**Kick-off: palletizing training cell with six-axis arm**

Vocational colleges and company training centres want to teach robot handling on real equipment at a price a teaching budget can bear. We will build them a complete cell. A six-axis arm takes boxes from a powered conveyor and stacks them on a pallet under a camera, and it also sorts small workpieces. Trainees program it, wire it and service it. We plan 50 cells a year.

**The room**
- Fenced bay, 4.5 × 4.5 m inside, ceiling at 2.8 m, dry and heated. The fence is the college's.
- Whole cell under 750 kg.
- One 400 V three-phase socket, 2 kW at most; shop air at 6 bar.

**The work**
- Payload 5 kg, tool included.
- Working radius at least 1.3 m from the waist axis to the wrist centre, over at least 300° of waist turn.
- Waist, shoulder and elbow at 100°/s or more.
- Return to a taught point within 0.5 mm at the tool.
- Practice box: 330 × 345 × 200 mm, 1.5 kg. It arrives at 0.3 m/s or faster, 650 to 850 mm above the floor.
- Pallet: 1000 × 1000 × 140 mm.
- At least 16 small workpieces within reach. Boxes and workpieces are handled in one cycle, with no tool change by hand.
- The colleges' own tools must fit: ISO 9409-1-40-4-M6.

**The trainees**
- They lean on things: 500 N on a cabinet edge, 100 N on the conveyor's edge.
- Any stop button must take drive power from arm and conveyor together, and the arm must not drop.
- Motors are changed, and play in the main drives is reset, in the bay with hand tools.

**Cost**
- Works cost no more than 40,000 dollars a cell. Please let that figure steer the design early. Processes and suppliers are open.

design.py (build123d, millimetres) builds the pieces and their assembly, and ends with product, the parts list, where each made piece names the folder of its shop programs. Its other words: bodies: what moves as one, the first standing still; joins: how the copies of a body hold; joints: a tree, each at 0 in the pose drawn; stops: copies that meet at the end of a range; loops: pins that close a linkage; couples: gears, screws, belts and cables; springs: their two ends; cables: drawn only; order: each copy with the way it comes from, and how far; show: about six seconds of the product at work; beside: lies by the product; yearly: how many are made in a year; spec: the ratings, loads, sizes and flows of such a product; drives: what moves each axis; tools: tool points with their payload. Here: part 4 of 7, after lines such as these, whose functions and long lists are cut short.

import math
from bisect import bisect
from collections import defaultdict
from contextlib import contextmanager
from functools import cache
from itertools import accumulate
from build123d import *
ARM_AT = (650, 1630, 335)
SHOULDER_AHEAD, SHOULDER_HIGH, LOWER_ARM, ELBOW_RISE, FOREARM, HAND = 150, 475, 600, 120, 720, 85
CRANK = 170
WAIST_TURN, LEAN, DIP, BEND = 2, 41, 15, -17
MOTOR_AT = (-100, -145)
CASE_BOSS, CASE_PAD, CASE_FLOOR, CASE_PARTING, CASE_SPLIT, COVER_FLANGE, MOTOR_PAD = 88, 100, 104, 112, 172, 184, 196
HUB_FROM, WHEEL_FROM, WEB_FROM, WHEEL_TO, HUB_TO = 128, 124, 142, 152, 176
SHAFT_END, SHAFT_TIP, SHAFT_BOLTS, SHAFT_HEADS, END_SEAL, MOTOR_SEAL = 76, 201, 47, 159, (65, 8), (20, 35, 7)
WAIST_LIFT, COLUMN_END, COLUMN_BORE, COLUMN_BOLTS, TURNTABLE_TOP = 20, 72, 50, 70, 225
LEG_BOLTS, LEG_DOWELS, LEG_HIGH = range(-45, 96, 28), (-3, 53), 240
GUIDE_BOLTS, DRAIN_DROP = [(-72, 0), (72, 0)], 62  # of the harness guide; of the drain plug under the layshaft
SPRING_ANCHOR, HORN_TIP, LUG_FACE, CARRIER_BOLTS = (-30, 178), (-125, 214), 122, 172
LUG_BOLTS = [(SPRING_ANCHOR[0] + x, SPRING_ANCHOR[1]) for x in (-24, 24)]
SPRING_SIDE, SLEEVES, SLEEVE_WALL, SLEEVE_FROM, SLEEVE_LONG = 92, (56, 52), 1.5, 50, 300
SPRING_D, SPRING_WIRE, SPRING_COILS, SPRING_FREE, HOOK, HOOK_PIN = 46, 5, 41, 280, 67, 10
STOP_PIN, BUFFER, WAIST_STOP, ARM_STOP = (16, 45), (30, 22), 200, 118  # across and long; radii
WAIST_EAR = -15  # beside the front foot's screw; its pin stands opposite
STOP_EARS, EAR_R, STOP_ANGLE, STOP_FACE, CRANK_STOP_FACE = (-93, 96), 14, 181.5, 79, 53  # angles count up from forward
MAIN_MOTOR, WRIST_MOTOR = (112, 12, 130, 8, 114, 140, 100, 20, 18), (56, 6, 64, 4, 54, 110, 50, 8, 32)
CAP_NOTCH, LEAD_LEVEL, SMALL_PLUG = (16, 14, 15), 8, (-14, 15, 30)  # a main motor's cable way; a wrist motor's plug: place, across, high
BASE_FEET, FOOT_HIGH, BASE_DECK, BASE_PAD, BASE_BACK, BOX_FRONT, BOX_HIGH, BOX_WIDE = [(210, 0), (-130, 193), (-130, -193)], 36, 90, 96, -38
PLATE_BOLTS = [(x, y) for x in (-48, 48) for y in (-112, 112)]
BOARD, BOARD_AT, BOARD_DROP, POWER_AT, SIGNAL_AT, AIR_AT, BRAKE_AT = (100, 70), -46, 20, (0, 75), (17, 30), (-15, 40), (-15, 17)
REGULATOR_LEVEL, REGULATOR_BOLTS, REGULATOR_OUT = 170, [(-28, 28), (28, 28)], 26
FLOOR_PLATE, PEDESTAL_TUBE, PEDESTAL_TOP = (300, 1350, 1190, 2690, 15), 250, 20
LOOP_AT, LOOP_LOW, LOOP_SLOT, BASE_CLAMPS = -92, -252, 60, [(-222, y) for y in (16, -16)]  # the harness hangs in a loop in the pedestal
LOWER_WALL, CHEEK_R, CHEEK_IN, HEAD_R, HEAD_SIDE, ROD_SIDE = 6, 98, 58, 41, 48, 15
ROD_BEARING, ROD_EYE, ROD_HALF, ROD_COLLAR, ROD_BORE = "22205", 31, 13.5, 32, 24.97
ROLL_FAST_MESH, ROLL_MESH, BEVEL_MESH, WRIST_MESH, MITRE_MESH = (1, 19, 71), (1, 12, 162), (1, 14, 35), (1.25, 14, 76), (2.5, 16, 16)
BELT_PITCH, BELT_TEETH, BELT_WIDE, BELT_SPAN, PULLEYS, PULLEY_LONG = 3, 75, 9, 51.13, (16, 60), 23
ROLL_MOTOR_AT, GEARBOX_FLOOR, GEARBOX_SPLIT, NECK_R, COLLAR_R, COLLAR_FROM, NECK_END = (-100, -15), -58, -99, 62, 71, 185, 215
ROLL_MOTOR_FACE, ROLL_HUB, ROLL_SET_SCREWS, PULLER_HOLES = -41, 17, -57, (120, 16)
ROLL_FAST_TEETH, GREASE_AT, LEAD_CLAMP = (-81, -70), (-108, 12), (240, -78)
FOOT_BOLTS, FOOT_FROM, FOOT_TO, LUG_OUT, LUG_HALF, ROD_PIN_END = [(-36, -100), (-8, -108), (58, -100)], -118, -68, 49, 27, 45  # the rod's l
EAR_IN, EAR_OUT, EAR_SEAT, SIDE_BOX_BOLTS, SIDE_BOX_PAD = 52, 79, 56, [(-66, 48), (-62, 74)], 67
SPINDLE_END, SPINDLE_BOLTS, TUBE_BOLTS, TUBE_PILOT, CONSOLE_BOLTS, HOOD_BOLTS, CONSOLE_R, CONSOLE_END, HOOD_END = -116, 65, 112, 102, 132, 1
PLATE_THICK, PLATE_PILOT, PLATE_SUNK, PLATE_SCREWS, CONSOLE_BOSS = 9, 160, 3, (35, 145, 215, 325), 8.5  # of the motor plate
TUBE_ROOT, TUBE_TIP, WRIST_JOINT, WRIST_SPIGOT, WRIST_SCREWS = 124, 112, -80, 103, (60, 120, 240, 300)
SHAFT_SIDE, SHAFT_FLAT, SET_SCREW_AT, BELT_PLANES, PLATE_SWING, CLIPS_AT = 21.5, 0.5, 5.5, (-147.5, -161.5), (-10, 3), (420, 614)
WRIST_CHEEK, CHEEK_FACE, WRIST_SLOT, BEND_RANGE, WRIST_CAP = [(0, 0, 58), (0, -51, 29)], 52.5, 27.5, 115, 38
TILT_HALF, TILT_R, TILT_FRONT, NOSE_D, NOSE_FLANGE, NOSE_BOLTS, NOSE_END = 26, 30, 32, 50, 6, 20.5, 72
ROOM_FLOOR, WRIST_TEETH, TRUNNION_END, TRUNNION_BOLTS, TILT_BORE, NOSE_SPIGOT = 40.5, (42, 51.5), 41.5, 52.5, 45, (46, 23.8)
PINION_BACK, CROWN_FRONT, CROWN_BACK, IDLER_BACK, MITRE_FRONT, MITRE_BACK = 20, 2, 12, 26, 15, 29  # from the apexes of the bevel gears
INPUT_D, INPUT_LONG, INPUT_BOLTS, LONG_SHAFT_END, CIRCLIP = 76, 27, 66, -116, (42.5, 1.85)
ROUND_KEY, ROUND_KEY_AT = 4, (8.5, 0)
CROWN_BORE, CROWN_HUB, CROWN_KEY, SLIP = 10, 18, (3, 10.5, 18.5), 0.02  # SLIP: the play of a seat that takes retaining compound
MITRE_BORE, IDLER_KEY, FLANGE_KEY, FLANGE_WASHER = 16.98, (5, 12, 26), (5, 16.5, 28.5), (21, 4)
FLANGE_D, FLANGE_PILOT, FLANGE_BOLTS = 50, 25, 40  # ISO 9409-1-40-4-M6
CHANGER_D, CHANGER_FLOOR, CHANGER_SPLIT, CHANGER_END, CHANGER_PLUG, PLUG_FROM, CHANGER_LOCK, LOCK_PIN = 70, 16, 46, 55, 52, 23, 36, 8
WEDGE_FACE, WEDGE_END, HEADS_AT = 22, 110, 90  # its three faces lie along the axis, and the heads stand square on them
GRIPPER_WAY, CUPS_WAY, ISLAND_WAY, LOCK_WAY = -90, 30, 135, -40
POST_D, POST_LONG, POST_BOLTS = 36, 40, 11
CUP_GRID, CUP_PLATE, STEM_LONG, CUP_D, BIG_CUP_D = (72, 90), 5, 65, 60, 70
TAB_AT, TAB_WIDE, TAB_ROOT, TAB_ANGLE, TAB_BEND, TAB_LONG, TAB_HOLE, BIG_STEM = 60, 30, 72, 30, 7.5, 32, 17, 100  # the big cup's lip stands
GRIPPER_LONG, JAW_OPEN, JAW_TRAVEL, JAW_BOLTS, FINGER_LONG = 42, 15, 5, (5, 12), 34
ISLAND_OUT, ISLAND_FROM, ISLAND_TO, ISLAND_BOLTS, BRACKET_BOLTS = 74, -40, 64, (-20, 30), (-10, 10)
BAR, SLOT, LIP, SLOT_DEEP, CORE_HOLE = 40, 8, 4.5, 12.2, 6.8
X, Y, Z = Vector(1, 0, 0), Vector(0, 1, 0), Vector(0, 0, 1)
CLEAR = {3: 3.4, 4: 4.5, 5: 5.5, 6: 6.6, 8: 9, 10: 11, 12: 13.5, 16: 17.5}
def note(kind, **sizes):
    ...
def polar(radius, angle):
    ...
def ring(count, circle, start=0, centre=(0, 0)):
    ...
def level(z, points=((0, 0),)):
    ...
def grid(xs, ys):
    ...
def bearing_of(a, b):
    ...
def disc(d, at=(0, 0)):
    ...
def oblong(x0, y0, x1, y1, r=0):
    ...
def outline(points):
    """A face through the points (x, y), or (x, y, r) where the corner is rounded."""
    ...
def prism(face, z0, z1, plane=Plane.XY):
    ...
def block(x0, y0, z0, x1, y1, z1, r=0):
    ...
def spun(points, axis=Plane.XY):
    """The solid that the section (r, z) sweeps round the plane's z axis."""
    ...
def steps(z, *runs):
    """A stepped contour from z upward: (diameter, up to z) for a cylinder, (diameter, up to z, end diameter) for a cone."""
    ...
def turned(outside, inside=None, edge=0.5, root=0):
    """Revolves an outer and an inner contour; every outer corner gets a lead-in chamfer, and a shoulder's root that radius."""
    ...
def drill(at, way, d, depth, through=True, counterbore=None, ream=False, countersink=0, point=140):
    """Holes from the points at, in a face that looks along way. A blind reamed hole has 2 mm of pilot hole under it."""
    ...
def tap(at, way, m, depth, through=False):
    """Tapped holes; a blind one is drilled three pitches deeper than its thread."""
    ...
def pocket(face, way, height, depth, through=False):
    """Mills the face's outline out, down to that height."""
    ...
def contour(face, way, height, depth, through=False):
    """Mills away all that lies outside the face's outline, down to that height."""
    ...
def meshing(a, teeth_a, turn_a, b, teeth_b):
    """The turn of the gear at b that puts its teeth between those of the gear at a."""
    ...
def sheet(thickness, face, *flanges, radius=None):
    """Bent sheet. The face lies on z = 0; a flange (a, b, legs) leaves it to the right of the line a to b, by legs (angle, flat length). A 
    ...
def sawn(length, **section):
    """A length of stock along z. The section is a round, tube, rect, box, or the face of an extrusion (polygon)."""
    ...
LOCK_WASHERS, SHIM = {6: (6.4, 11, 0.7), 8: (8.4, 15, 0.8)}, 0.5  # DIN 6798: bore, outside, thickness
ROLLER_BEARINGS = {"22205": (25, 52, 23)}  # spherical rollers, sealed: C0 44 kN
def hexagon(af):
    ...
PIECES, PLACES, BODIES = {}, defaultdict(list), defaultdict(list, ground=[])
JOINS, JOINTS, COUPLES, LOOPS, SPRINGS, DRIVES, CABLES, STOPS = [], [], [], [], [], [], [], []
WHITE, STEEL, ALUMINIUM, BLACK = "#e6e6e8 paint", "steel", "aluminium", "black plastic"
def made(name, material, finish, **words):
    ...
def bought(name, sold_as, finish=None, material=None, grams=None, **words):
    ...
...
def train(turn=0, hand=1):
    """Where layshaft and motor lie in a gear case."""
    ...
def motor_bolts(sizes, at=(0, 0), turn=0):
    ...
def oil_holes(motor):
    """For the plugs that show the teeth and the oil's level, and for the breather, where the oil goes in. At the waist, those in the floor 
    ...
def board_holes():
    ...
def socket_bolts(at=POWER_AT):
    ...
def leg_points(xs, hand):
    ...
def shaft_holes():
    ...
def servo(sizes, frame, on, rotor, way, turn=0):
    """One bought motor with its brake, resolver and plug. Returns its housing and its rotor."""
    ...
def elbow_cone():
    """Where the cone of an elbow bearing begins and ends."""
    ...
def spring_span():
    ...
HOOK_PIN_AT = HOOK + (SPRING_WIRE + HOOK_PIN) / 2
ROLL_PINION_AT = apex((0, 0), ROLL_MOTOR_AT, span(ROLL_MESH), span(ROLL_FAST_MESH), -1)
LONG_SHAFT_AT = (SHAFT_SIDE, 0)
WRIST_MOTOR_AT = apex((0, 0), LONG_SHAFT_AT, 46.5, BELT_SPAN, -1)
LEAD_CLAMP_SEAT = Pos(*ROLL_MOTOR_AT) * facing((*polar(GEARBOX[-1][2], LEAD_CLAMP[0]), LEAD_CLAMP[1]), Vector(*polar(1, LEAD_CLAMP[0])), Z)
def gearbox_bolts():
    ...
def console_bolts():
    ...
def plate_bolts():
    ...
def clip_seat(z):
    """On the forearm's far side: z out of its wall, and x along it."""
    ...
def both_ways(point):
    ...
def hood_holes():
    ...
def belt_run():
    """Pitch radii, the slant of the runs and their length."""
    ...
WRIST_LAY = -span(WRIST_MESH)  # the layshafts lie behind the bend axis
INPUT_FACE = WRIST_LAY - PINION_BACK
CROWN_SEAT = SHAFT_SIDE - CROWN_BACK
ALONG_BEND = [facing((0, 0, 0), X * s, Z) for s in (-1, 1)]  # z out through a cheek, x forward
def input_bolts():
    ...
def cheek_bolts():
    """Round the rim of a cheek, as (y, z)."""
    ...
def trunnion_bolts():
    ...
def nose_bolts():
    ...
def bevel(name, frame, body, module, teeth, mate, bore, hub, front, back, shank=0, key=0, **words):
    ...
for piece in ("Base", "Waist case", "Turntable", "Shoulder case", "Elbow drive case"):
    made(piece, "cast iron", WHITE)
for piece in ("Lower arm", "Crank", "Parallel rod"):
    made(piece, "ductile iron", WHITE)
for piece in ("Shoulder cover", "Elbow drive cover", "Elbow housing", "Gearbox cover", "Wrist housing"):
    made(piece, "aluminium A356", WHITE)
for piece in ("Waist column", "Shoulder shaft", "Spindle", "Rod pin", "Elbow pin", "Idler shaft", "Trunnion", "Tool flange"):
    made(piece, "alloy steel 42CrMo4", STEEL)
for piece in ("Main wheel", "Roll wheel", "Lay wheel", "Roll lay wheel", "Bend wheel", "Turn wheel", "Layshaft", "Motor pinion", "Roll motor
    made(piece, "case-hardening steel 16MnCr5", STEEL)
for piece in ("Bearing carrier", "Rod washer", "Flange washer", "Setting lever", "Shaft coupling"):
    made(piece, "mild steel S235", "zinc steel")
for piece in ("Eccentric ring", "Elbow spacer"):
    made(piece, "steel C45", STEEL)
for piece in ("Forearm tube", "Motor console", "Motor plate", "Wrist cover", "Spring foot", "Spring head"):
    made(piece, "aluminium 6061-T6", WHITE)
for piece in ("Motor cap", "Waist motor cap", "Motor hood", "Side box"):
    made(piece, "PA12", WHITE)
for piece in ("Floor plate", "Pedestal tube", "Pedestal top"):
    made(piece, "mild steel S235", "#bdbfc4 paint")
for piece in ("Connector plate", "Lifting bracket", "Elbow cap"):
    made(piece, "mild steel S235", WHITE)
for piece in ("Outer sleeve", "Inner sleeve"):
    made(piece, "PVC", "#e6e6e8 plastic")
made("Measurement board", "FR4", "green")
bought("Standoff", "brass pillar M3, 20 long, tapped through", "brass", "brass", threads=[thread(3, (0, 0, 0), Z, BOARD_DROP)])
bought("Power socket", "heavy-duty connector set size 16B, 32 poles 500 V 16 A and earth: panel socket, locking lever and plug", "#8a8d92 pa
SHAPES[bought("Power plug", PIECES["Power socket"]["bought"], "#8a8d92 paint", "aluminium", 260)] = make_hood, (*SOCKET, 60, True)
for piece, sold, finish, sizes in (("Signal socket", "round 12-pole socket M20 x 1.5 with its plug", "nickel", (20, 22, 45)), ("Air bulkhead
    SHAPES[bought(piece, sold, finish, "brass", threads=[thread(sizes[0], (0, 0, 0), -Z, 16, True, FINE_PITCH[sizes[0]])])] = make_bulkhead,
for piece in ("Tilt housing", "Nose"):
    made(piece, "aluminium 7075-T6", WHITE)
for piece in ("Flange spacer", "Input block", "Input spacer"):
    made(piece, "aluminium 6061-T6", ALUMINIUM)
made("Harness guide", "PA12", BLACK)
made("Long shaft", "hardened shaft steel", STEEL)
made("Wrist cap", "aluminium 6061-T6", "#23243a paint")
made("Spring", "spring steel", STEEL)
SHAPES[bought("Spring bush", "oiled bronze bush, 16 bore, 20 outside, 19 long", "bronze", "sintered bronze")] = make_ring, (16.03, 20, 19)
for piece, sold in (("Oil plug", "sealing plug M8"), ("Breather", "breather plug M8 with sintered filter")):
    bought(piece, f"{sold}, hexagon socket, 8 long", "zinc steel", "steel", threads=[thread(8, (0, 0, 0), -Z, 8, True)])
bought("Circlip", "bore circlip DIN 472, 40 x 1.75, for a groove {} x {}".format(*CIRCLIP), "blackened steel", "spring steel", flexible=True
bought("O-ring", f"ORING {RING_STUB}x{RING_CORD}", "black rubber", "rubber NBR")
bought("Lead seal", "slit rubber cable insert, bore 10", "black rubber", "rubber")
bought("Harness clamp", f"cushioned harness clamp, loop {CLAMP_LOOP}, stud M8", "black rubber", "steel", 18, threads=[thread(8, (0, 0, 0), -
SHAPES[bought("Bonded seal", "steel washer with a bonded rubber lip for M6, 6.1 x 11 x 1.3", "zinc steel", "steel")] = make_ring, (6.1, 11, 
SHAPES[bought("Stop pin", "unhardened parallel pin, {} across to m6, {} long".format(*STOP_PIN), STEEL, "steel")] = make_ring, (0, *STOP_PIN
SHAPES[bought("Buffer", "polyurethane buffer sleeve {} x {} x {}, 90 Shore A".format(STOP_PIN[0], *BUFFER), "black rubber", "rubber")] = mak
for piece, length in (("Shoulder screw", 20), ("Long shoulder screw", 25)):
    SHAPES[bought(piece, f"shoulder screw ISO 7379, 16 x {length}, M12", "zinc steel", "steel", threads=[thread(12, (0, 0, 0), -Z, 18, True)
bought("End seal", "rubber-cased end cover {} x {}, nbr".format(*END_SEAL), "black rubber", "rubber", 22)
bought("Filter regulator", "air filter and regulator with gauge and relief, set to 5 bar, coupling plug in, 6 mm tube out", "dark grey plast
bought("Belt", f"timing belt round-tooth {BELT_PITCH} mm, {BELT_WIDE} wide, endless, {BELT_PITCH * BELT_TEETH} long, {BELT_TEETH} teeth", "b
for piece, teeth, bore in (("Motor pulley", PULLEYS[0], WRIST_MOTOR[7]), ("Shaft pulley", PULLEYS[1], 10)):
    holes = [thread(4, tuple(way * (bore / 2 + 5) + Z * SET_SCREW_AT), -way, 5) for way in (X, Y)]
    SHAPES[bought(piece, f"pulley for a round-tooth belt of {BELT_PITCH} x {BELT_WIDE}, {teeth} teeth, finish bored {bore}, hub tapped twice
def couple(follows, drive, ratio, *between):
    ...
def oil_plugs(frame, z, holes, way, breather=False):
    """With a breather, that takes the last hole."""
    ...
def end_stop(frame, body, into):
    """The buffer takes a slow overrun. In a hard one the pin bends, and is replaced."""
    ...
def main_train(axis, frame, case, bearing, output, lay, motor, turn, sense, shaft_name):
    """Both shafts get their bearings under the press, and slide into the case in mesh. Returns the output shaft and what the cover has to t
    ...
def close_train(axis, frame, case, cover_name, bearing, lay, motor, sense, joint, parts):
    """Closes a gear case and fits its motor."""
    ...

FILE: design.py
def belt_frames(motor_at, shaft_at, z, small_way, large_way):
    """Where belt, small and large pulley lie in the plane z of the upper arm; the ways point from each hub to its teeth."""
    r1, r2, slant, run = belt_run()
    line = UPPER * Pos(*motor_at, z) * Rot(0, 0, bearing_of(motor_at, shaft_at))
    turns = [90 - math.degrees(slant - BELT_PITCH / 2 / r1), 90 - math.degrees(slant + ((BELT_PITCH / 2 - run) % BELT_PITCH) / r2)]
    return line, *[line * Pos(x, 0) * Rot(0, 0, turn) * facing(way * (6.5 - PULLEY_LONG), way, X) for x, turn, way in zip((0, BELT_SPAN), turns, (small_way, large_way))]


def under_screws(frame, pulley_at):
    """The turn about the frame's z that brings a shaft's flats under that pulley's set screws."""
    return bearing_of((0, 0), heading(frame.inverse() * pulley_at, X + Y)) - 45


def pulley(name, frame, body, way):
    """A pulley with the two set screws that bear on its shaft's flats; it comes from that way of the upper arm."""
    with aside(f"{body} pulley", UPPER, way, travel=80):
        wheel = fit(name, frame, body)
        for out in (X, Y):
            screws(4, 5, frame, [out * (SHAPES[name][1][1] / 2 + 5 - SHAFT_FLAT) + Z * SET_SCREW_AT], out, body, "ISO4026")
    return wheel


def belt_drive(axis, on, shaft_body, line, small, large):
    belt = put(place("Belt", line, on), in_place="wound")  # an endless belt, slipped on sideways and then set
    hinge(f"{axis} rotor", on, f"{axis} rotor", line)
    COUPLES.append({"follows": f"{axis} rotor", "drive": shaft_body, "between": [small, large], "belt": belt})


def build_wrist(belts):
    """The wrist unit with both long shafts, greased for life. Returns the shafts."""
    housing, sides = fit("Wrist housing", WRIST, "forearm"), list(zip(("bend", "turn"), (-1, 1), ALONG_BEND))
    (_, small, large), crowns, pinions, bevels, long_shafts = WRIST_MESH, {}, {}, {}, {}
    idler_turn = 180 / MITRE_MESH[1]
    turns = {axis: meshing((0, 0), large, s * BEND + idler_turn * (s > 0), (WRIST_LAY, 0), small) for axis, s, _ in sides}
    for axis, s, side in sides:
        lay, body = WRIST * side * Pos(WRIST_LAY, 0), f"{axis} layshaft"
        keyed = lay * Rot(0, 0, turns[axis] + 180)
        inner = ball_bearing("608", lay * Pos(0, 0, CROWN_SEAT - 7.5), "forearm", body)
        shim(8, 12, lay * Pos(0, 0, CROWN_SEAT - SHIM), body)
        crown = keyed * facing((0, 0, SHAFT_SIDE), -Z, X)
        crowns[axis] = bevel("Crown gear", crown, body, BEVEL_MESH[0], *BEVEL_MESH[:0:-1], CROWN_BORE, CROWN_HUB, CROWN_FRONT, CROWN_BACK, key=CROWN_KEY[0], way=Vector(heading(crown.inverse() * lay, -X)), travel=80)
        with aside(body, lay, travel=70):
            pinions[axis] = fit("Wrist pinion", keyed, body, on=[crowns[axis], inner[1]], by="glue")
            outer = ball_bearing("6001", lay * Pos(0, 0, ROOM_FLOOR - 8), "forearm", body, -Z)
            parallel_key(CROWN_BORE, CROWN_KEY, keyed, body, pinions[axis])
        pressed(inner, housing)
        pressed(outer, housing, pinions[axis])
        hinge(body, "forearm", body, lay * Pos(0, 0, 25), Z * s)
    dowels(4, 12, WRIST, [(0, INPUT_BOLTS / 2, INPUT_FACE)], -Z, "forearm", housing)
    with aside("wrist input", WRIST, -Z, travel=60):
        carrier = fit("Input block", WRIST * Pos(0, 0, INPUT_FACE), "forearm")
        for axis, s, _ in sides:
            line, body = WRIST * Pos(s * SHAFT_SIDE, 0), f"{axis} shaft"
            rear = ball_bearing("6000", line * Pos(0, 0, INPUT_FACE - INPUT_LONG + 3), "forearm", body)
            fit("Input spacer", line * Pos(0, 0, INPUT_FACE - INPUT_LONG + 11), "forearm")
            with aside(f"{axis} bevel", line):
                bevels[axis] = bevel("Bevel pinion", line * facing((0, 0, WRIST_LAY), -Z, X * -s) * Rot(0, 0, (180 + turns[axis] * BEVEL_MESH[2]) / BEVEL_MESH[1]), body, *BEVEL_MESH, 0, 12, PINION_BACK, PINION_BACK, INPUT_FACE - LONG_SHAFT_END - 0.5, way=-Z)
                front = ball_bearing("6000", line * Pos(0, 0, INPUT_FACE - 8), "forearm", body, -Z)
            sleeve = fit("Shaft coupling", line, body, -Z, on=bevels[axis], by="glue")  # retaining compound
            long_shafts[axis] = fit("Long shaft", UPPER * Pos(s * SHAFT_SIDE, 0, CONSOLE_END + 1) * Rot(0, 0, under_screws(UPPER, belts[axis][2])), body, -Z, on=sleeve, by="glue")
            for rings in (rear, front):
                pressed(rings, carrier, bevels[axis])
            hinge(body, "forearm", body, line * Pos(0, 0, INPUT_FACE - 12))
    screws(4, 35, WRIST, level(INPUT_FACE - INPUT_LONG, input_bolts()), -Z, "forearm")
    tilt, axle = fit("Tilt housing", TILT, "tilt"), TILT * ALONG_BEND[1] * Rot(0, 0, idler_turn)
    for axis, s, side in sides:
        at = TILT * side
        if s > 0:
            with aside("idler", axle):
                shaft = fit("Idler shaft", axle, "idler")
                parallel_key(17, IDLER_KEY, axle, "idler", shaft)
                idler = bevel("Idler mitre gear", axle, "idler", *MITRE_MESH, MITRE_BORE, 25, MITRE_FRONT, IDLER_BACK, key=IDLER_KEY[0], on=shaft)
                shim(17, 24, axle * Pos(0, 0, IDLER_BACK), "idler")
        with aside(f"{axis} trunnion", at):
            trunnion = fit("Trunnion", at, "tilt")
            pressed(ball_bearing("61812", WRIST * side * Pos(0, 0, ROOM_FLOOR - 11), "forearm", "tilt", -Z), housing, trunnion)
            pressed(ball_bearing("6203", at * Pos(0, 0, IDLER_BACK + SHIM), "tilt", "idler", -Z), trunnion, "Idler shaft-1")
    screws(4, 25, TILT * ALONG_BEND[1], level(TRUNNION_END - 0.1, trunnion_bolts()), body="tilt", standard="ISO10642")
    wheels = {"turn": fit("Turn wheel", axle, "turn wheel"), "bend": fit("Bend wheel", TILT * ALONG_BEND[0], "tilt")}
    key = [(*ROUND_KEY_AT, WRIST_TEETH[1] - 5.5)]
    dowels(ROUND_KEY, 10, axle, key, Z, "idler", shaft)
    screws(4, 30, TILT * ALONG_BEND[0], level(WRIST_TEETH[1] - 5, trunnion_bolts()), body="tilt")
    with aside("nose", TILT):
        nose, rear = fit("Nose", TILT, "tilt"), MITRE_BACK + SHIM
        rings = [ball_bearing("6203", TILT * Pos(0, 0, NOSE_END - 15), "tilt", "flange", -Z)]
        flange = fit("Tool flange", TILT, "flange")  # a tube backs the front bearing's inner ring
        fit("Flange spacer", TILT * Pos(0, 0, rear + 12), "tilt", -Z)
        rings.append(ball_bearing("6203", TILT * Pos(0, 0, rear), "tilt", "flange", -Z))
        fit("Circlip", TILT * Pos(0, 0, rear - CIRCLIP[1] + 0.1), "tilt", -Z, on=nose, by="snap", travel=30)
        shim(17, 24, TILT * facing((0, 0, rear), -Z), "flange")
        parallel_key(17, FLANGE_KEY, TILT, "flange", flange, path=[(4, 0, 0), (0, 0, -30)])
        mitre = bevel("Flange mitre gear", TILT, "flange", *MITRE_MESH, MITRE_BORE, 25, MITRE_FRONT, MITRE_BACK, key=FLANGE_KEY[0], on=flange, way=-Z)
        fit("Flange washer", end := TILT * facing((0, 0, MITRE_FRONT), -Z), "flange", travel=20)
        screws(4, 12, end, [(0, 0, FLANGE_WASHER[1] - 0.1)], body="flange", standard="ISO10642")
    for pair in rings:
        pressed(pair, nose, flange)
    screws(4, 12, TILT, level(TILT_FRONT + NOSE_FLANGE, nose_bolts()), body="tilt", travel=70)
    for axis, s, _ in sides:
        cheek = WRIST * facing((s * CHEEK_FACE, 0, 0), X * s, Y * s)
        cover = fit("Wrist cover", cheek, "forearm")
        screws(3, 10, cheek, level(3, cheek_bolts()), body="forearm", standard="ISO7380")
        fit("Wrist cap", cheek, "forearm", on=cover, by="glue")
        couple(f"{axis} layshaft", "bend" if s < 0 else "turn wheel", -large / small, pinions[axis], wheels[axis])
        couple(f"{axis} shaft", f"{axis} layshaft", -s * BEVEL_MESH[2] / BEVEL_MESH[1], bevels[axis], crowns[axis])
    hinge("bend", "forearm", "tilt", WRIST, X, range=[-BEND_RANGE - BEND, BEND_RANGE - BEND])
    hinge("turn", "tilt", "flange", TILT * Pos(0, 0, 50), range=[-300, 300])
    hinge("idler", "tilt", "idler", WRIST * Pos(32, 0, 0), X)
    hinge("turn wheel", "forearm", "turn wheel", WRIST * Pos(WRIST_TEETH[0] + 4, 0, 0), X)
    LOOPS.append({"between": ["idler", "turn wheel"], "at": spot(axle, key[0]), "axis": heading(axle)})
    couple("idler", "turn", -1, idler, mitre)
    return long_shafts


def build_upper_arm():
    housing = fit("Elbow housing", UPPER, "upper arm")
    front = ball_bearing("61816", UPPER * Pos(0, 0, 165), "upper arm", "forearm")
    seal((90, 110, 12), UPPER * facing((0, 0, 188), -Z), "upper arm", housing, -Z)
    for s in (-1, 1):
        seal((40, 47, 4), UPPER * facing((s * EAR_IN, -ELBOW_RISE, 0), X * s), "upper arm", housing)
    with aside("forearm", UPPER):
        fit("Forearm tube", UPPER, "forearm")
        spindle = fit("Spindle", UPPER, "forearm", -Z)
        screws(5, 25, UPPER, level(NECK_END - 14, ring(8, TUBE_BOLTS)), -Z, "forearm")
    # Both stages of the roll drive are spur gears, and run in one closed room of grease.
    with aside("roll gears", UPPER, -Z):  # they slide in together: the wheel is hot, and the housing's seat is warmed
        wheel = fit("Roll wheel", UPPER, "forearm", -Z, on=spindle)
        with aside("roll pinion", UPPER, Vector(*ROLL_PINION_AT).normalized()):
            gear = fit("Roll pinion", UPPER * Pos(*ROLL_PINION_AT) * Rot(0, 0, meshing((0, 0), ROLL_MESH[2], 0, ROLL_PINION_AT, ROLL_MESH[1])), "roll pinion")
            second = fit("Roll lay wheel", UPPER * Pos(*ROLL_PINION_AT), "roll pinion", on=gear)
            near = ball_bearing("6000", UPPER * Pos(*ROLL_PINION_AT, GEARBOX_FLOOR), "upper arm", "roll pinion")
            far = ball_bearing("6000", UPPER * Pos(*ROLL_PINION_AT, GEARBOX_SPLIT - 8), "upper arm", "roll pinion", -Z)
    bolts, pins = gearbox_bolts()
    dowels(6, 16, UPPER, level(GEARBOX_SPLIT, pins), -Z, "upper arm", housing)
    cover = fit("Gearbox cover", UPPER, "upper arm", -Z)
    screws(6, 25, UPPER, level(GEARBOX_SPLIT - 11, bolts), -Z, "upper arm")
    screws(10, 45, UPPER, level(FOOT_FROM + 2.5, FOOT_BOLTS), -Z, "upper arm")
    fit("Oil plug", UPPER * facing((*GREASE_AT, GEARBOX_SPLIT - 11), -Z), "upper arm", travel=20)
    rear = ball_bearing("61815", UPPER * Pos(0, 0, SPINDLE_END), "upper arm", "forearm", -Z)
    for rings, outer, inner in ((front, housing, spindle), (rear, cover, spindle), (near, housing, gear), (far, cover, gear)):
        pressed(rings, outer, inner)
    # The motor stands on the outside of that room, on flange sealant: with the side box off, four screws free it.
    motor, turn = UPPER * Pos(*ROLL_MOTOR_AT, ROLL_MOTOR_FACE) * Rot(0, 0, 180), meshing(ROLL_PINION_AT, ROLL_FAST_MESH[2], 0, ROLL_MOTOR_AT, ROLL_FAST_MESH[1])
    with aside("roll motor", UPPER, path=[(0, 0, 50), (-200, 0, 0)]):
        case, rotor = servo(WRIST_MOTOR, motor, "upper arm", "roll rotor", Z, turn - 180)
        first = fit("Roll motor pinion", at := UPPER * Pos(*ROLL_MOTOR_AT) * Rot(0, 0, turn), "roll rotor", -Z)
        for out in (X, Y):
            screws(4, 5, at, [out * ROLL_HUB / 2 + Z * ROLL_SET_SCREWS], out, "roll rotor", "ISO4026")
    screws(4, 16, motor, level(WRIST_MOTOR[1], motor_bolts(WRIST_MOTOR)), body="upper arm")
    DRIVES.append({"joint": "roll", "by": [case, rotor], "rated": 19, "peak": 55, "speed": 280, "brake": True})
    hinge("roll", "upper arm", "forearm", UPPER * Pos(0, 0, 170), range=[-150, 150])
    hinge("roll pinion", "upper arm", "roll pinion", UPPER * Pos(*ROLL_PINION_AT, -80))
    hinge("roll rotor", "upper arm", "roll rotor", motor)
    couple("roll pinion", "roll", -ROLL_MESH[2] / ROLL_MESH[1], gear, wheel)
    couple("roll rotor", "roll pinion", -ROLL_FAST_MESH[2] / ROLL_FAST_MESH[1], first, second)
    console = fit("Motor console", UPPER, "forearm", -Z)
    screws(5, 20, UPPER, level(SPINDLE_END - 9.5, console_bolts()), -Z, "forearm")
    runs = list(zip(("turn", "bend"), both_ways(LONG_SHAFT_AT), both_ways(WRIST_MOTOR_AT), BELT_PLANES, (Z, -Z)))
    belts = {axis: belt_frames(motor_at, at, z, way, -way) for axis, at, motor_at, z, way in runs}
    with aside("wrist", UPPER, travel=900):
        shafts = build_wrist(belts)
    for a in WRIST_SCREWS:
        screws(5, 12, WRIST, [(*polar(TUBE_TIP / 2, a), WRIST_JOINT - 10)], Vector(*polar(1, a)), "forearm", "ISO7380")
    for axis, at, *_ in runs:
        pressed(ball_bearing("6000", UPPER * Pos(*at, SPINDLE_END - 15), "forearm", f"{axis} shaft", -Z), console, shafts[axis])  # the long shaft is h6, and is pushed through its ring by hand
    large, small = {axis: pulley("Shaft pulley", at[2], f"{axis} shaft", -Z) for axis, at in belts.items()}, {}
    with aside("wrist motors", UPPER, -Z):
        fit("Motor plate", UPPER * Pos(0, 0, CONSOLE_END - PLATE_THICK), "forearm")
        for axis, _, motor_at, *_ in runs:
            motor = UPPER * Pos(*motor_at, CONSOLE_END + WRIST_MOTOR[1]) * Rot(0, 0, bearing_of((0, 0), motor_at)) * Rot(180, 0, 0)
            case, rotor = servo(WRIST_MOTOR, motor, "forearm", f"{axis} rotor", -Z, under_screws(motor, belts[axis][1]))
            screws(4, 12, motor, level(0, motor_bolts(WRIST_MOTOR)), -Z, "forearm")
            small[axis] = pulley("Motor pulley", belts[axis][1], f"{axis} rotor", Z)
            DRIVES.append({"joint": axis, "by": [case, rotor], "rated": 18 - (axis == "turn"), "peak": 50, "speed": 280, "brake": True, **({"with": "bend"} if axis == "turn" else {})})
    for axis, at in belts.items():
        belt_drive(axis, "forearm", f"{axis} shaft", at[0], small[axis], large[axis])
    wide_screws(20, UPPER, level(CONSOLE_END - PLATE_THICK, plate_bolts()), -Z, "forearm")
    with aside("hood", UPPER, -Z):
        hood = fit("Motor hood", UPPER, "forearm")
        for at in level(HOOD_END, hood_holes()):
            grommet(SMALL_PLUG[1] - 0.5, 20, UPPER * facing(at, -Z), "forearm", hood)
    screws(3, 10, UPPER, level(CONSOLE_END - PLATE_THICK - 5, ring(6, HOOD_BOLTS)), -Z, "forearm")
    fit("Side box", UPPER, "upper arm", -X)
    screws(5, 12, UPPER, [(-SIDE_BOX_PAD - 4, *p) for p in SIDE_BOX_BOLTS], -X, "upper arm")
    fit("Harness clamp", UPPER * LEAD_CLAMP_SEAT, "upper arm", travel=30)
    return housing, cover


def build_connector_plate():
    frame = BASE * SLOPE
    with aside("connector plate", frame):
        plate = fit("Connector plate", frame)
        board, holes = frame * facing((0, BOARD_AT, -BOARD_DROP), -Z, Y), board_holes()
        put([place("Standoff", board * Pos(*p, -BOARD_DROP)) for p in holes], board, travel=30)
        screws(3, 8, board, level(-BOARD_DROP - 3, holes), -Z, standard="ISO7380")
        fit("Measurement board", board)
        screws(3, 6, board, level(1.6, holes), standard="ISO7380")
        for name, at, m in (("Signal socket", SIGNAL_AT, 20), ("Air bulkhead", AIR_AT, 12), ("Brake button", BRAKE_AT, 12)):
            fit(name, frame * Pos(*at, 3))
            nuts(m, frame, [(*at, 0)], -Z, thin=True, fine=True)
        put([place("Power socket", frame * Pos(*POWER_AT, 3)), place("Power plug", frame * Pos(*POWER_AT, 31))], frame)
        screws(4, 8, frame, level(8, socket_bolts()), travel=110)
    screws(6, 12, frame, level(3, PLATE_BOLTS), standard="ISO7380")


def spring_eye(name, frame, body):
    eye = fit(name, frame, body)
    fit("Spring bush", frame * facing((0, -9.5, 0), Y), body, on=eye)
    dowels(HOOK_PIN, 30, frame, [(0, 0, HOOK_PIN_AT)], X, body, eye)


def pin_end(frame, z, way, body):
    fit("Rod washer", frame * facing((0, 0, z), way), body, travel=30)
    screws(8, 16, frame, [Z * z + way * 4], way, body)


def rod_pin(frame, body, into):
    fit("Rod pin", frame, body, -Z, on=into)
    pin_end(frame, ROD_PIN_END, Z, body)

def build_arm():
    plate = fit("Floor plate", Location())
    tube = fit("Pedestal tube", BASE * Pos(0, 0, FLOOR_PLATE[4] - ARM_AT[2]), on=plate, by="weld")  # MAG fillets all round
    fit("Pedestal top", BASE * Pos(0, 0, -PEDESTAL_TOP), on=tube, by="weld")
    for at in BASE_CLAMPS:
        fit("Harness clamp", BASE * Pos(*at), travel=30)
    fit("Filter regulator", REGULATOR, travel=40)
    screws(5, 10, REGULATOR, level(3, REGULATOR_BOLTS), standard="ISO7380", travel=70)
    waist, (lay, motor) = TURN * Pos(0, 0, WAIST_LIFT), train(WAIST_TRAIN)
    hinge("waist", "ground", "turntable", waist * Pos(0, 0, 150), range=[-170 - WAIST_TURN, 170 - WAIST_TURN])
    hinge("shoulder", "turntable", "lower arm", SHOULDER, Y, range=[-70 - LEAN, 70 - LEAN])
    # The elbow's motor drives the crank; its range counts from square to the lower arm.
    hinge("elbow", "lower arm", "upper arm", ELBOW, Y, range=[-70 + LEAN - DIP, 65 + LEAN - DIP])
    hinge("crank", "turntable", "crank", SHOULDER * Pos(0, HUB_FROM, 0), Y)
    with aside("waist"):
        case = fit("Waist case", waist, "turntable")
        oil_plugs(waist, CASE_FLOOR, oil_holes(motor), -Z)
        parts = main_train("waist", waist, case, "30218", "ground", lay, motor, -WAIST_TURN, 1, "Waist column")
        table = close_train("waist", waist, case, "Turntable", "30218", lay, motor, 1, "waist", parts)
        seal((90, 110, 12), waist * facing((0, 0, TURNTABLE_TOP), -Z), "turntable", table, -Z)
        fit("Harness guide", waist * Pos(0, 0, TURNTABLE_TOP), "turntable")
        screws(5, 22, waist, level(TURNTABLE_TOP + 14, GUIDE_BOLTS), body="turntable")
        with aside("base", BASE, -Z):
            base = fit("Base", BASE)
            end_stop(BASE * Pos(*polar(-WAIST_STOP, WAIST_EAR), BASE_DECK), "ground", base)
        screws(12, 50, BASE, level(64, ring(8, COLUMN_BOLTS, 22.5)), -Z)
    screws(16, 55, BASE, level(FOOT_HIGH, BASE_FEET))
    build_connector_plate()
    bolts, pins = shaft_holes()
    sides, crank_frame, cases = [SHOULDER * facing((0, 0, 0), Y * -hand, X) for hand in (1, -1)], SHOULDER * Rot(0, DIP, 0) * facing((0, 0, 0), Y, X), []
    for hand, side, axis, output, turn in ((1, sides[0], "shoulder", "lower arm", -LEAN), (-1, sides[1], "elbow", "crank", DIP)):
        dowels(8, 24, side, level(CASE_PAD, leg_points(LEG_DOWELS, hand)), Z, "turntable", table)
        if hand > 0:
            with aside("shoulder case", side):
                case = fit("Shoulder case", side, "turntable")
                oil_plugs(side, CASE_FLOOR, oil_holes(MOTOR_AT), -Z)
                end_stop(side * facing((*polar(ARM_STOP, STOP_ANGLE), STOP_FACE), -Z), "turntable", case)
        else:
            with aside("crank", LOWER, path=[(0, -26, 0), (-300, 0, 0)]):
                crank = fit("Crank", crank_frame, "crank")
                rod_pin(crank_frame * Pos(-CRANK, 0, 0), "crank", crank)
                end_stop(crank_frame * Pos(-ARM_STOP, 0, CRANK_STOP_FACE), "crank", crank)
            dowels(10, 24, side * Rot(0, 0, turn), level(SHAFT_END, pins), Z, "crank", crank)
            with aside("carrier", side):
                carrier = fit("Bearing carrier", side, "turntable")
                pressed(ball_bearing("61820", side * Pos(0, 0, CHEEK_IN + 4), "lower arm", "turntable", -Z), arm, carrier)
            with aside("elbow drive case", side):
                case = fit("Elbow drive case", side, "turntable")
                oil_plugs(side, CASE_FLOOR, oil_holes(train(0, hand)[1]), -Z)
        screws(10, 35, side, level(122.5, leg_points(LEG_BOLTS, hand)), body="turntable")
        if hand < 0:
            put([place("Bonded seal", side * Pos(*p), "turntable") for p in level(CASE_PARTING - 2, ring(6, CARRIER_BOLTS))], side, travel=80)
            screws(6, 30, side, level(CASE_PARTING - 0.7, ring(6, CARRIER_BOLTS)), body="turntable", travel=100)
        parts = main_train(axis, side, case, "30214", output, *train(0, hand), turn, -hand, "Shoulder shaft")
        if hand > 0:
            with aside("lower arm", LOWER, Y):
                arm = fit("Lower arm", LOWER, "lower arm")
                dowels(10, 24, side * Rot(0, 0, turn), level(SHAFT_END, pins), Z, "lower arm", arm)
                for at, way_out in zip(ARM_CLAMPS, ([(0, 0, 34), (-190, 0, 0), (0, -200, 0)], [(0, 0, 30), (96, 0, 0), (0, 200, 0)])):
                    fit("Harness clamp", LOWER * at, "lower arm", path=way_out)
        screws(10, 100, side * Rot(0, 0, turn), level(SHAFT_HEADS, bolts), body=output)
        fit("End seal", side * Pos(0, 0, SHAFT_TIP - END_SEAL[1] - 1), output, on=parts[0], travel=30)
        outward = sides[0] * Pos(0, 0, hand * (LUG_FACE + 5) - 5)
        fit("Lifting bracket", outward, "turntable", Z * hand, travel=80)
        screws(8, 25, outward, level(5 + 5 * hand, LUG_BOLTS), Z * hand, "turntable")
        close_train(axis, side, case, "Shoulder cover" if hand > 0 else "Elbow drive cover", "30214", *train(0, hand), -hand, "shoulder" if hand > 0 else "crank", parts)
    with aside("upper arm", ELBOW):
        housing, cover = build_upper_arm()
        rod_pin(ELBOW * facing((-CRANK, 0, 0), Y), "upper arm", cover)
    for s in (-1, 1):
        fit("Elbow spacer", ELBOW * facing((0, s * HEAD_SIDE, 0), Y * s), "lower arm", travel=60)
    pin = fit("Elbow pin", ELBOW * facing((0, 0, 0), Y), "lower arm")
    rod = SHOULDER * Rot(0, DIP, 0) * Pos(-CRANK, 0, 0) * Rot(0, LEAN - DIP, 0) * facing((0, 0, 0), Y, -X)
    half = ROLLER_BEARINGS[ROD_BEARING][2] / 2
    with aside("rod", rod, path=[(0, 0, -28), (250, -175, 0)]):
        link = fit("Parallel rod", rod, "rod")
        for k, body in enumerate(("crank", "upper arm")):
            pressed(roller_bearing(ROD_BEARING, rod * Pos(0, k * LOWER_ARM, -half), "rod", body, -Z), link, f"Rod pin-{k + 1}")
    for k, body in enumerate(("crank", "upper arm")):
        pin_end(rod * Pos(0, k * LOWER_ARM), -half, -Z, body)
    hinge("rod", "crank", "rod", rod)
    LOOPS.append({"between": ["rod", "upper arm"], "at": spot(rod, (0, LOWER_ARM, 0)), "axis": heading(rod)})
    length, slant = spring_span()
    for s, name in ((-1, "right"), (1, "left")):
        side = ELBOW * facing((0, 0, 0), Y * s)
        shim(30, 36, side * Pos(0, 0, elbow_cone()[0] - SHIM), "lower arm")
        pressed(taper_bearing("30206", side * Pos(0, 0, EAR_SEAT), "upper arm", "lower arm"), housing, pin)
        seal((50, 62, 5), side * facing((0, 0, EAR_OUT), -Z), "upper arm", housing, -Z)
        fit("Elbow cap", side, "lower arm")
        foot = SHOULDER * Pos(SPRING_ANCHOR[0], s * SPRING_SIDE, SPRING_ANCHOR[1]) * Rot(0, slant, 0)
        head, low, high = foot * Pos(0, 0, length) * Rot(0, 180, 0), f"{name} spring foot", f"{name} spring head"
        with aside(f"{name} spring", foot, Y * s, turn={"at": spot(head), "axis": heading(foot, Y), "angle": 16}):
            spring_eye("Spring foot", foot, low)
            spring = fit("Spring", foot * Pos(0, 0, HOOK) * Rot(0, 0, 90), low, travel=60)
            with aside(high, foot, travel=100):
                spring_eye("Spring head", head, high)
            for sleeve, end, body, d in (("Inner sleeve", head, high, SLEEVES[1]), ("Outer sleeve", foot, low, SLEEVES[0])):
                fit(sleeve, end * Pos(0, 0, SLEEVE_FROM), body, -Z, travel=SLEEVE_LONG + 80)
                for way in (X, -X):
                    screws(4, 8, end, [way * d / 2 + Z * (SLEEVE_FROM + 6)], way, body, "ISO7380")
        fit("Long shoulder screw", side * Pos(0, 0, SPRING_SIDE - 15), "lower arm")
        fit("Shoulder screw", foot * facing((0, s * 10, 0), Y * -s), "turntable", travel=45)
        hinge(low, "turntable", low, foot, Y)
        # The sleeves follow the arm, and have no stops of their own.
        JOINTS.append({"name": high, "type": "slide", "on": low, "moves": high, "at": spot(foot, (0, 0, 200)), "axis": heading(foot)})
        LOOPS.append({"between": [high, "lower arm"], "at": spot(head), "axis": heading(head, Y)})
        SPRINGS.append({"copy": spring, "from": [low, spot(foot, (0, 0, HOOK))], "to": [high, spot(head, (0, 0, HOOK))]})


# ======================================================================== tool
def wedge_face(way):
    """The seat of a post: z out of the face, and x along the flange's axis."""
    return facing((*polar(WEDGE_FACE, way), HEADS_AT), Vector(*polar(1, way)), Z)


def post_bolts():
    return [(-POST_BOLTS, 0), (POST_BOLTS, 0)]


def plug_bolts():
    return [(y, x) for x, y in post_bolts()]


def make_changer_socket():
    with BuildPart() as socket:
        turned(steps(-4, (FLANGE_PILOT - 0.03, 0), (CHANGER_D, CHANGER_SPLIT)), steps(-4, (0, CHANGER_FLOOR), (CHANGER_PLUG + 0.03, CHANGER_SPLIT)), 0.8)
        drill(level(CHANGER_FLOOR, ring(4, FLANGE_BOLTS, 45)), Z, CLEAR[6], CHANGER_FLOOR)
        drill([(0, FLANGE_BOLTS / 2, CHANGER_FLOOR)], Z, 6.02, CHANGER_FLOOR, ream=True)
        tap([(0, -CHANGER_D / 2, CHANGER_LOCK)], -Y, 6, (CHANGER_D - CHANGER_PLUG) / 2 + 0.5, through=True)
        tap([(*polar(CHANGER_D / 2, LOCK_WAY), CHANGER_LOCK)], Vector(*polar(1, LOCK_WAY)), 12, (CHANGER_D - CHANGER_PLUG) / 2 + 1, through=True)
    return socket.part


def make_changer_plug():
    with BuildPart() as plug:
        turned(steps(PLUG_FROM, (CHANGER_PLUG, CHANGER_SPLIT), (CHANGER_D, CHANGER_END)), edge=0.8)
        drill(level(PLUG_FROM, plug_bolts()), -Z, CLEAR[6], CHANGER_END - PLUG_FROM, counterbore=(11, 8))
        drill([(*polar(CHANGER_PLUG / 2, LOCK_WAY), CHANGER_LOCK)], Vector(*polar(1, LOCK_WAY)), LOCK_PIN + 0.05, 10, through=False, point=118)
    return plug.part


def make_plunger():
    """Its spring keeps the pin in the plug, where it holds and drives the tool, until its knob is pulled"""
    wall = (CHANGER_D - CHANGER_PLUG) / 2
    with BuildPart() as plunger:
        add([spun([(0, -wall - 8), *steps(-wall - 8, (LOCK_PIN - 2, -wall - 7, LOCK_PIN - 0.02), (LOCK_PIN - 0.02, 0.5 - wall), (12, 14), (21, 24), (21, 26, 17)), (0, 26)]), prism(hexagon(14), 0, 8)])
    return plunger.part


def make_wedge():
    """A bar with three faces, its corners cut back within the changer."""
    ways, reach, middle = (GRIPPER_WAY, CUPS_WAY, ISLAND_WAY), CHANGER_D / 2, (CHANGER_END + WEDGE_END) / 2
    shape = outline([tuple(Vector(WEDGE_FACE, s * 26).rotate(Axis.Z, way))[:2] for way in ways for s in (-1, 1)])
    with BuildPart() as wedge:
        note("block", low=(-reach, -WEDGE_FACE - 3, CHANGER_END), high=(reach, reach + 1, WEDGE_END))
        add(block(-reach, -WEDGE_FACE - 3, CHANGER_END, reach, reach + 1, WEDGE_END))
        for s in (-1, 1):
            contour(shape, Z * s, middle, WEDGE_END - middle)
        tap(level(CHANGER_END, plug_bolts()), -Z, 6, 13)
        for way, bolts, depth in zip(ways, (post_bolts(), post_bolts(), grid([0], BRACKET_BOLTS)), (13, 13, 9)):
            tap([(wedge_face(way) * Pos(*p)).position for p in bolts], Vector(*polar(1, way)), 5, depth)
    return wedge.part


def make_tool_post():
    with BuildPart() as post:
        turned(steps(0, (POST_D, POST_LONG)), edge=0.8)
        drill(level(POST_LONG, post_bolts()), Z, CLEAR[5], POST_LONG)
    return post.part


def cup_spots():
    return grid(*[(-pitch / 2, pitch / 2) for pitch in CUP_GRID])


def tab_seat():
    """Where the big cup's stem stands, on the underside of the plate's tab."""
    return Pos(TAB_AT, -TAB_ROOT, CUP_PLATE + TAB_BEND) * Rot(-TAB_ANGLE, 0, 0) * facing((0, -TAB_HOLE, -CUP_PLATE - TAB_BEND), -Z, X)


def make_cup_plate():
    a, b = [pitch / 2 + 13 for pitch in CUP_GRID]
    half = [(a - 26, -b, 10), (a, -b, 12), (a, 26 - b, 10), (24, 0, 14), (a, b - 26, 10), (a, b, 12), (a - 26, b, 10)]
    root = [(TAB_AT + s * TAB_WIDE / 2, -TAB_ROOT) for s in (-1, 1)]
    arm = [(root[0][0], -b - 4, 4), *root, (root[1][0], 8 - b, 10)]
    with BuildPart() as plate:
        sheet(CUP_PLATE, outline([(0, -26, 6), half[0], *arm, *half[2:], (0, 26, 6), *[(-x, *rest) for x, *rest in half[::-1]]]), (*root, [(TAB_ANGLE, TAB_LONG)]), radius=TAB_BEND)
        drill(level(CUP_PLATE, cup_spots()), Z, 12.5, CUP_PLATE)
        drill(level(CUP_PLATE, post_bolts()), Z, CLEAR[5], CUP_PLATE)
        drill([tab_seat().position], Plane(tab_seat()).z_dir, 12.5, CUP_PLATE)
    return plate.part


@cache
def make_cup_stem(length):
    with BuildPart() as stem:
        add([prism(hexagon(17), 0, 6), prism(hexagon(17), length - 16, length), spun([(0, -14), *steps(-14, (12, 0), (13, length - 16)), (0, length - 16)])])
        add(spun([(0, -14), *steps(-14, (5, length - 12), (13.16, length)), (0, length)]), mode=Mode.SUBTRACT)
    return stem.part


def make_cup_nipple():
    with BuildPart() as nipple:
        add([prism(hexagon(17), 0, 6), spun([(0, -9.5), *steps(-9.5, (13.16, 0), (11, 13.5)), (0, 13.5)])])
        add(prism(disc(6), -9.5, 13.5), mode=Mode.SUBTRACT)
    return nipple.part


@cache
def make_cup(d):
    with BuildPart() as cup:
        add(spun([(5.3, 6), (11, 6), (12, 10), (0.36 * d, 15.5), (0.47 * d, 20.5), (d / 2, 23), (d / 2, 24), (0.33 * d, 19), (5.3, 19)]))  # stretched over its nipple
    return cup.part


def make_air_elbow():
    with BuildPart() as elbow:
        add([spun([(0, -4), *steps(-4, (5, 0), (10, 14), (10, 15, 8)), (0, 15)]), prism(disc(9.6, (0, 9)), 0, 18, CROSSWAYS)])
        add([prism(disc(2.5), -4, 9), prism(disc(4, (0, 9)), -1, 18, CROSSWAYS)], mode=Mode.SUBTRACT)
    return elbow.part


def make_gripper_body():
    """The jaws run along y in a T slot whose ends stop them."""
    low = GRIPPER_LONG - 8
    with BuildPart() as body:
        add(block(-18, -24, 0, 18, 24, GRIPPER_LONG, 4))
        for s in (-1, 1):
            y0, y1 = sorted((s * (JAW_OPEN - JAW_TRAVEL - 5), s * (JAW_OPEN + 5)))
            add([block(-5, y0, low, 5, y1, low + 4), block(-3.5, y0, low + 4, 3.5, y1, GRIPPER_LONG)], mode=Mode.SUBTRACT)
        add([spun([(0, 0), *steps(0, (CLEAR[5], 14), (9.5, GRIPPER_LONG)), (0, GRIPPER_LONG)], Plane((*p, 0))) for p in post_bolts()], mode=Mode.SUBTRACT)
        add([prism(disc(5, (x, 12)), 18, 24, SIDEWAYS) for x in (-8, 8)], mode=Mode.SUBTRACT)
    return body.part


def make_gripper_jaw():
    with BuildPart() as jaw:
        add([block(-4.97, -5, -7.97, 4.97, 5, -4.03), block(-3.47, -5, -4.03, 3.47, 5, 0.5), block(-5, -5, 0.5, 5, 5, 16)])
        add([prism(disc(3, (0, z)), -5, 5, SIDEWAYS) for z in JAW_BOLTS], mode=Mode.SUBTRACT)
    return jaw.part


def make_finger():
    """It lies on the jaw's outer face; the hollow of its tip fits a workpiece."""
    with BuildPart() as finger:
        sawn(FINGER_LONG, type="rect", w=15, h=6)
        pocket(oblong(-4, 18, 4, FINGER_LONG + 8, 2.5), -Y, -2, 1)
        drill([(0, -3, z - 1) for z in JAW_BOLTS], -Y, CLEAR[3], 6)
    return finger.part


def make_island_bracket():
    """Its foot lies on z = 0, x along the tool's axis."""
    bend, rise = HEADS_AT - 12, ISLAND_OUT - WEDGE_FACE
    with BuildPart() as bracket:
        sheet(3, outline([(bend, -20), (bend + 24, -20, 5), (bend + 24, 20, 5), (bend, 20)]), ((bend, 20), (bend, -20), [(90, rise - 12), (-90, bend - 9 - ISLAND_FROM - 10)]))
        drill([(HEADS_AT, y, 3) for y in BRACKET_BOLTS], Z, CLEAR[5], 3)
        drill([(x, 0, rise) for x in ISLAND_BOLTS], Z, CLEAR[4], 3)
    return bracket.part


def make_valve_island():
    with BuildPart() as island:
        add(block(ISLAND_FROM + 10, -22, 0, ISLAND_TO, 22, 10, 2))
        add([block(x0, y - half, 10, x1, y + half, high, 1.5) for y in (-12.5, 12.5) for x0, x1, half, high in ((ISLAND_FROM + 12, -8, 8.5, 32), (-12, ISLAND_TO - 4, 7.5, 29))])
        add([prism(disc(4, (x, 0)), 0, 10) for x in ISLAND_BOLTS], mode=Mode.SUBTRACT)
    return island.part


def make_valve_plug():
    with BuildPart() as plug:
        add([block(-16, -6.5, -8, 0, 6.5, 8, 2), prism(disc(9), -26, -16, CROSSWAYS)])
    return plug.part


def make_hose_clip():
    """A cushioned clip, its foot on z = 0 and its loop along x."""
    with BuildPart() as clip:
        add([block(-6, -6, 0, 6, 12, 2), prism(disc(18, (14, 9)), -6, 6, CROSSWAYS)])
        add([prism(disc(14, (14, 9)), -6, 6, CROSSWAYS), prism(disc(CLEAR[4]), 0, 2)], mode=Mode.SUBTRACT)
    return clip.part


for piece in ("Changer socket", "Changer plug", "Wedge", "Tool post", "Finger"):
    made(piece, "aluminium 6061-T6", ALUMINIUM)
for piece in ("Cup plate", "Island bracket"):
    made(piece, "aluminium 5052-H32", ALUMINIUM)
# All five cups hang on one ejector; the holders of those that stay open shut themselves.
for piece, length, grams in (("Cup stem", STEM_LONG, 30), ("Long cup stem", BIG_STEM, 41)):
    ends = [thread(12, (0, 0, 0), -Z, 14, True), thread(13.16, (0, 0, length), -Z, 12), thread(5, (0, 0, -14), Z, 6)]
    SHAPES[bought(piece, f"hollow cup holder M12 with vacuum-saving check valve, {length} long, G1/4 to M5", "nickel", "aluminium", grams, threads=ends)] = make_cup_stem, (length,)
bought("Cup nipple", "barbed cup nipple G1/4", "nickel", "aluminium", 8, threads=[thread(13.16, (0, 0, 0), -Z, 9.5, True)])
for piece, size in (("Cup", CUP_D), ("Big cup", BIG_CUP_D)):
    SHAPES[bought(piece, f"bell-shaped nitrile suction pad, {size} across", "black rubber", "rubber NBR", flexible=True)] = make_cup, (size,)
bought("Air elbow", "swivel elbow M5 for 4 mm air tube", "#1c5fc4 plastic", "PBT", 4, threads=[thread(5, (0, 0, 0), -Z, 4, True)])
bought("Gripper body", "parallel gripper with double-acting air cylinder, bore 20, stroke 10, 42 N at 5 bar", ALUMINIUM, "aluminium", 190, threads=[thread(5, (x, -24, 12), Y, 6) for x in (-8, 8)])
bought("Gripper jaw", PIECES["Gripper body"]["bought"], STEEL, "steel", 16, threads=[thread(3, (0, 5, z), -Y, 10) for z in JAW_BOLTS])
bought("Valve island", "valve island: two 5/2 solenoid valves 24 V 1 W, ejector and vacuum switch", "#85828a plastic", "PA6", 210, threads=[thread(4, (x, 0, 0), Z, 10) for x in ISLAND_BOLTS])
bought("Valve plug", PIECES["Valve island"]["bought"], "#c8323c plastic", "PA6", 5)
bought("Hose clip", "cushioned hose clip, loop 14, M4", "black rubber", "steel", 6)
bought("Plunger", f"spring-loaded indexing plunger M12 with pull knob, hardened pin {LOCK_PIN} x 8", BLACK, "steel", 30, threads=[thread(12, (0, 0, 0), -Z, 8.5, True)])
CUP_SIDE, GRIPPER_SIDE = [FLANGE * wedge_face(way) * Pos(0, 0, POST_LONG) * Rot(0, 0, turn) for way, turn in ((CUPS_WAY, 0), (GRIPPER_WAY, 180))]
STEMS = [CUP_SIDE * Pos(*p, CUP_PLATE) * Rot(0, 0, 180) for p in cup_spots()] + [CUP_SIDE * tab_seat() * Rot(0, 0, 180)]
ISLAND = FLANGE * facing((*polar(ISLAND_OUT, ISLAND_WAY), 0), Vector(*polar(1, ISLAND_WAY)), Z)
CLIPS = [UPPER * clip_seat(z) for z in CLIPS_AT]


def build_tool():
    dowels(6, 16, FLANGE, [(0, FLANGE_BOLTS / 2, 0)], Z, "flange", "Tool flange-1")
    fit("Changer socket", FLANGE, "flange")
    screws(6, 25, FLANGE, level(CHANGER_FLOOR, ring(4, FLANGE_BOLTS, 45)), body="flange")
    with aside("tool", FLANGE, travel=120):
        fit("Wedge", FLANGE, "flange")
        fit("Changer plug", FLANGE, "flange", -Z)
        screws(6, 35, FLANGE, level(PLUG_FROM + 8, plug_bolts()), -Z, "flange")
        bracket = ISLAND * Pos(0, 0, WEDGE_FACE - ISLAND_OUT)
        with aside("valves", bracket):
            fit("Island bracket", bracket, "flange")
            put([place("Valve island", ISLAND, "flange"), *[place("Valve plug", ISLAND * Pos(ISLAND_FROM + 12, y, 22), "flange") for y in (-12.5, 12.5)]], ISLAND)
            screws(4, 12, ISLAND, [(x, 0, -3) for x in ISLAND_BOLTS], -Z, "flange", "ISO7380")
        screws(5, 10, bracket, [(HEADS_AT, y, 3) for y in BRACKET_BOLTS], body="flange")
        for side in (CUP_SIDE, GRIPPER_SIDE):
            fit("Tool post", side * Pos(0, 0, -POST_LONG), "flange")
        fit("Cup plate", CUP_SIDE, "flange")
        screws(5, 55, CUP_SIDE, level(CUP_PLATE, post_bolts()), body="flange")
        for stem in STEMS:
            holder, cup, length = ("Long cup stem", "Big cup", BIG_STEM) if stem is STEMS[-1] else ("Cup stem", "Cup", STEM_LONG)
            fit(holder, stem, "flange", travel=60)
            nuts(12, stem, [(0, 0, -CUP_PLATE)], -Z, "flange", thin=True)
            fit("Air elbow", stem * facing((0, 0, -14), -Z, X), "flange", travel=12)
            nipple = fit("Cup nipple", stem * Pos(0, 0, length), "flange", travel=30)
            fit(cup, stem * Pos(0, 0, length), "flange", on=nipple, travel=30)
        jaws = {name: GRIPPER_SIDE * Rot(0, 0, turn) * Pos(0, JAW_OPEN, GRIPPER_LONG) for name, turn in (("inner jaw", 180), ("outer jaw", 0))}
        gripper, *sliders = put([place("Gripper body", GRIPPER_SIDE, "flange"), *[place("Gripper jaw", at, name) for name, at in jaws.items()]], GRIPPER_SIDE)
        screws(5, 65, GRIPPER_SIDE, level(14, post_bolts()), body="flange", travel=130)
        for x in (-8, 8):
            fit("Air elbow", GRIPPER_SIDE * facing((x, -24, 12), -Y, -Z), "flange", travel=12)
        for (name, at), jaw in zip(jaws.items(), sliders):
            fit("Finger", at * Pos(0, 8, 1), name, Y, travel=30)
            screws(3, 12, at, [(0, 11, z) for z in JAW_BOLTS], Y, name)
            JOINTS.append({"name": name, "type": "slide", "on": "flange", "moves": name, "at": spot(at, (0, 0, -5)), "axis": heading(at, -Y), "range": [0, JAW_TRAVEL]})
            DRIVES.append({"joint": name, "by": [gripper, jaw], "rated": 42, "peak": 55, "speed": 50})
    fit("Plunger", FLANGE * Rot(0, 0, LOCK_WAY) * facing((CHANGER_D / 2, 0, CHANGER_LOCK), X, Z), "flange", travel=25)  # with thread locker
    star_knob(25, 6, 12, FLANGE * facing((0, -CHANGER_PLUG / 2 - 12, CHANGER_LOCK), -Y), "flange")  # takes up the plug's play
    for clip in CLIPS:
        fit("Hose clip", clip, "forearm", travel=30)
        screws(4, 8, clip, [(0, 0, 2)], body="forearm", standard="ISO7380")


# ======================================================================== profile system
GREY, BLUE = "#bdbfc4 paint", "#1450a0 paint"


def bar_section(tall=BAR):
    """The extruded section: slots all round, a core hole behind each, hollow corners."""
    half = [(SLOT / 2, 0), (SLOT / 2, LIP), (10, LIP), (10, 7.7), (5.5, SLOT_DEEP)]
    slot = [(-u, v) for u, v in half] + half[::-1]
    cores, points = [0] if tall == BAR else [-BAR / 2, BAR / 2], []
    for turn, deep, wide, slots in zip((0, 90, 180, 270), (tall / 2, BAR / 2) * 2, (BAR / 2, tall / 2) * 2, ([0], cores) * 2):
        face = [(-wide, 0, 3), *[(c + u, v) for c in slots for u, v in slot]]
        points += [(*(round(c, 3) for c in tuple(Vector(u, v - deep).rotate(Axis.Z, turn))[:2]), *r) for u, v, *r in face]
    holes = [disc(CORE_HOLE, (0, c)) for c in cores] + [Pos(15 * s, t * (tall / 2 - 5)) * oblong(-2.5, -2.5, 2.5, 2.5) for s, t in grid((-1, 1), (-1, 1))]
    if tall > BAR:
        side = [(5.5, -12.2), (10.2, -7.5), (17.5, -7.5), (17.5, 7.5), (10.2, 7.5), (5.5, 12.2)]
        holes.append(outline(side + [(-x, -y) for x, y in side]))
    return {"type": "polygon", "face": Face(outline(points).outer_wire(), [hole.outer_wire() for hole in holes])}


def post_bar(length, across_x, across_y):
    """An upright, tapped for a foot, with holes through which a key reaches the rails' screws."""
    with BuildPart() as post:
        sawn(length, **bar_section())
        tap([(0, 0, 0)], -Z, 12, 44)
        drill([(BAR / 2, 0, z) for z in across_x], X, 7, BAR)
        drill([(0, BAR / 2, z) for z in across_y], Y, 7, BAR)
    return post.part


def rail_bar(length):
    """A rail, tapped at both ends for the screws whose heads lie in the posts' slots."""
    with BuildPart() as rail:
        sawn(length, **bar_section())
        tap([(0, 0, 0)], -Z, 8, 20)
        tap([(0, 0, length)], Z, 8, 20)
    return rail.part


def slot_strip(length):
    """A cover strip, flush with the face y = 0; its barbs catch under the slot's lips."""
    half = [(3.95, 0), (3.95, -LIP), (4.3, -LIP), (3.7, -7), (3.05, -7), (3.05, -1)]
    with BuildPart() as strip:
        sawn(length, type="polygon", face=outline(half + [(-x, y) for x, y in half[::-1]]))
    return strip.part


def make_hammer_nut():
    with BuildPart() as nut:
        add(spun([(3, -5), (7, -5), (9.5, -2.5), (9.5, 0), (3.9, 0), (3.9, 2.2), (3, 2.2)]))
        add(block(-3.9, -10, -5, 3.9, 10, 3), mode=Mode.INTERSECT)
    return nut.part
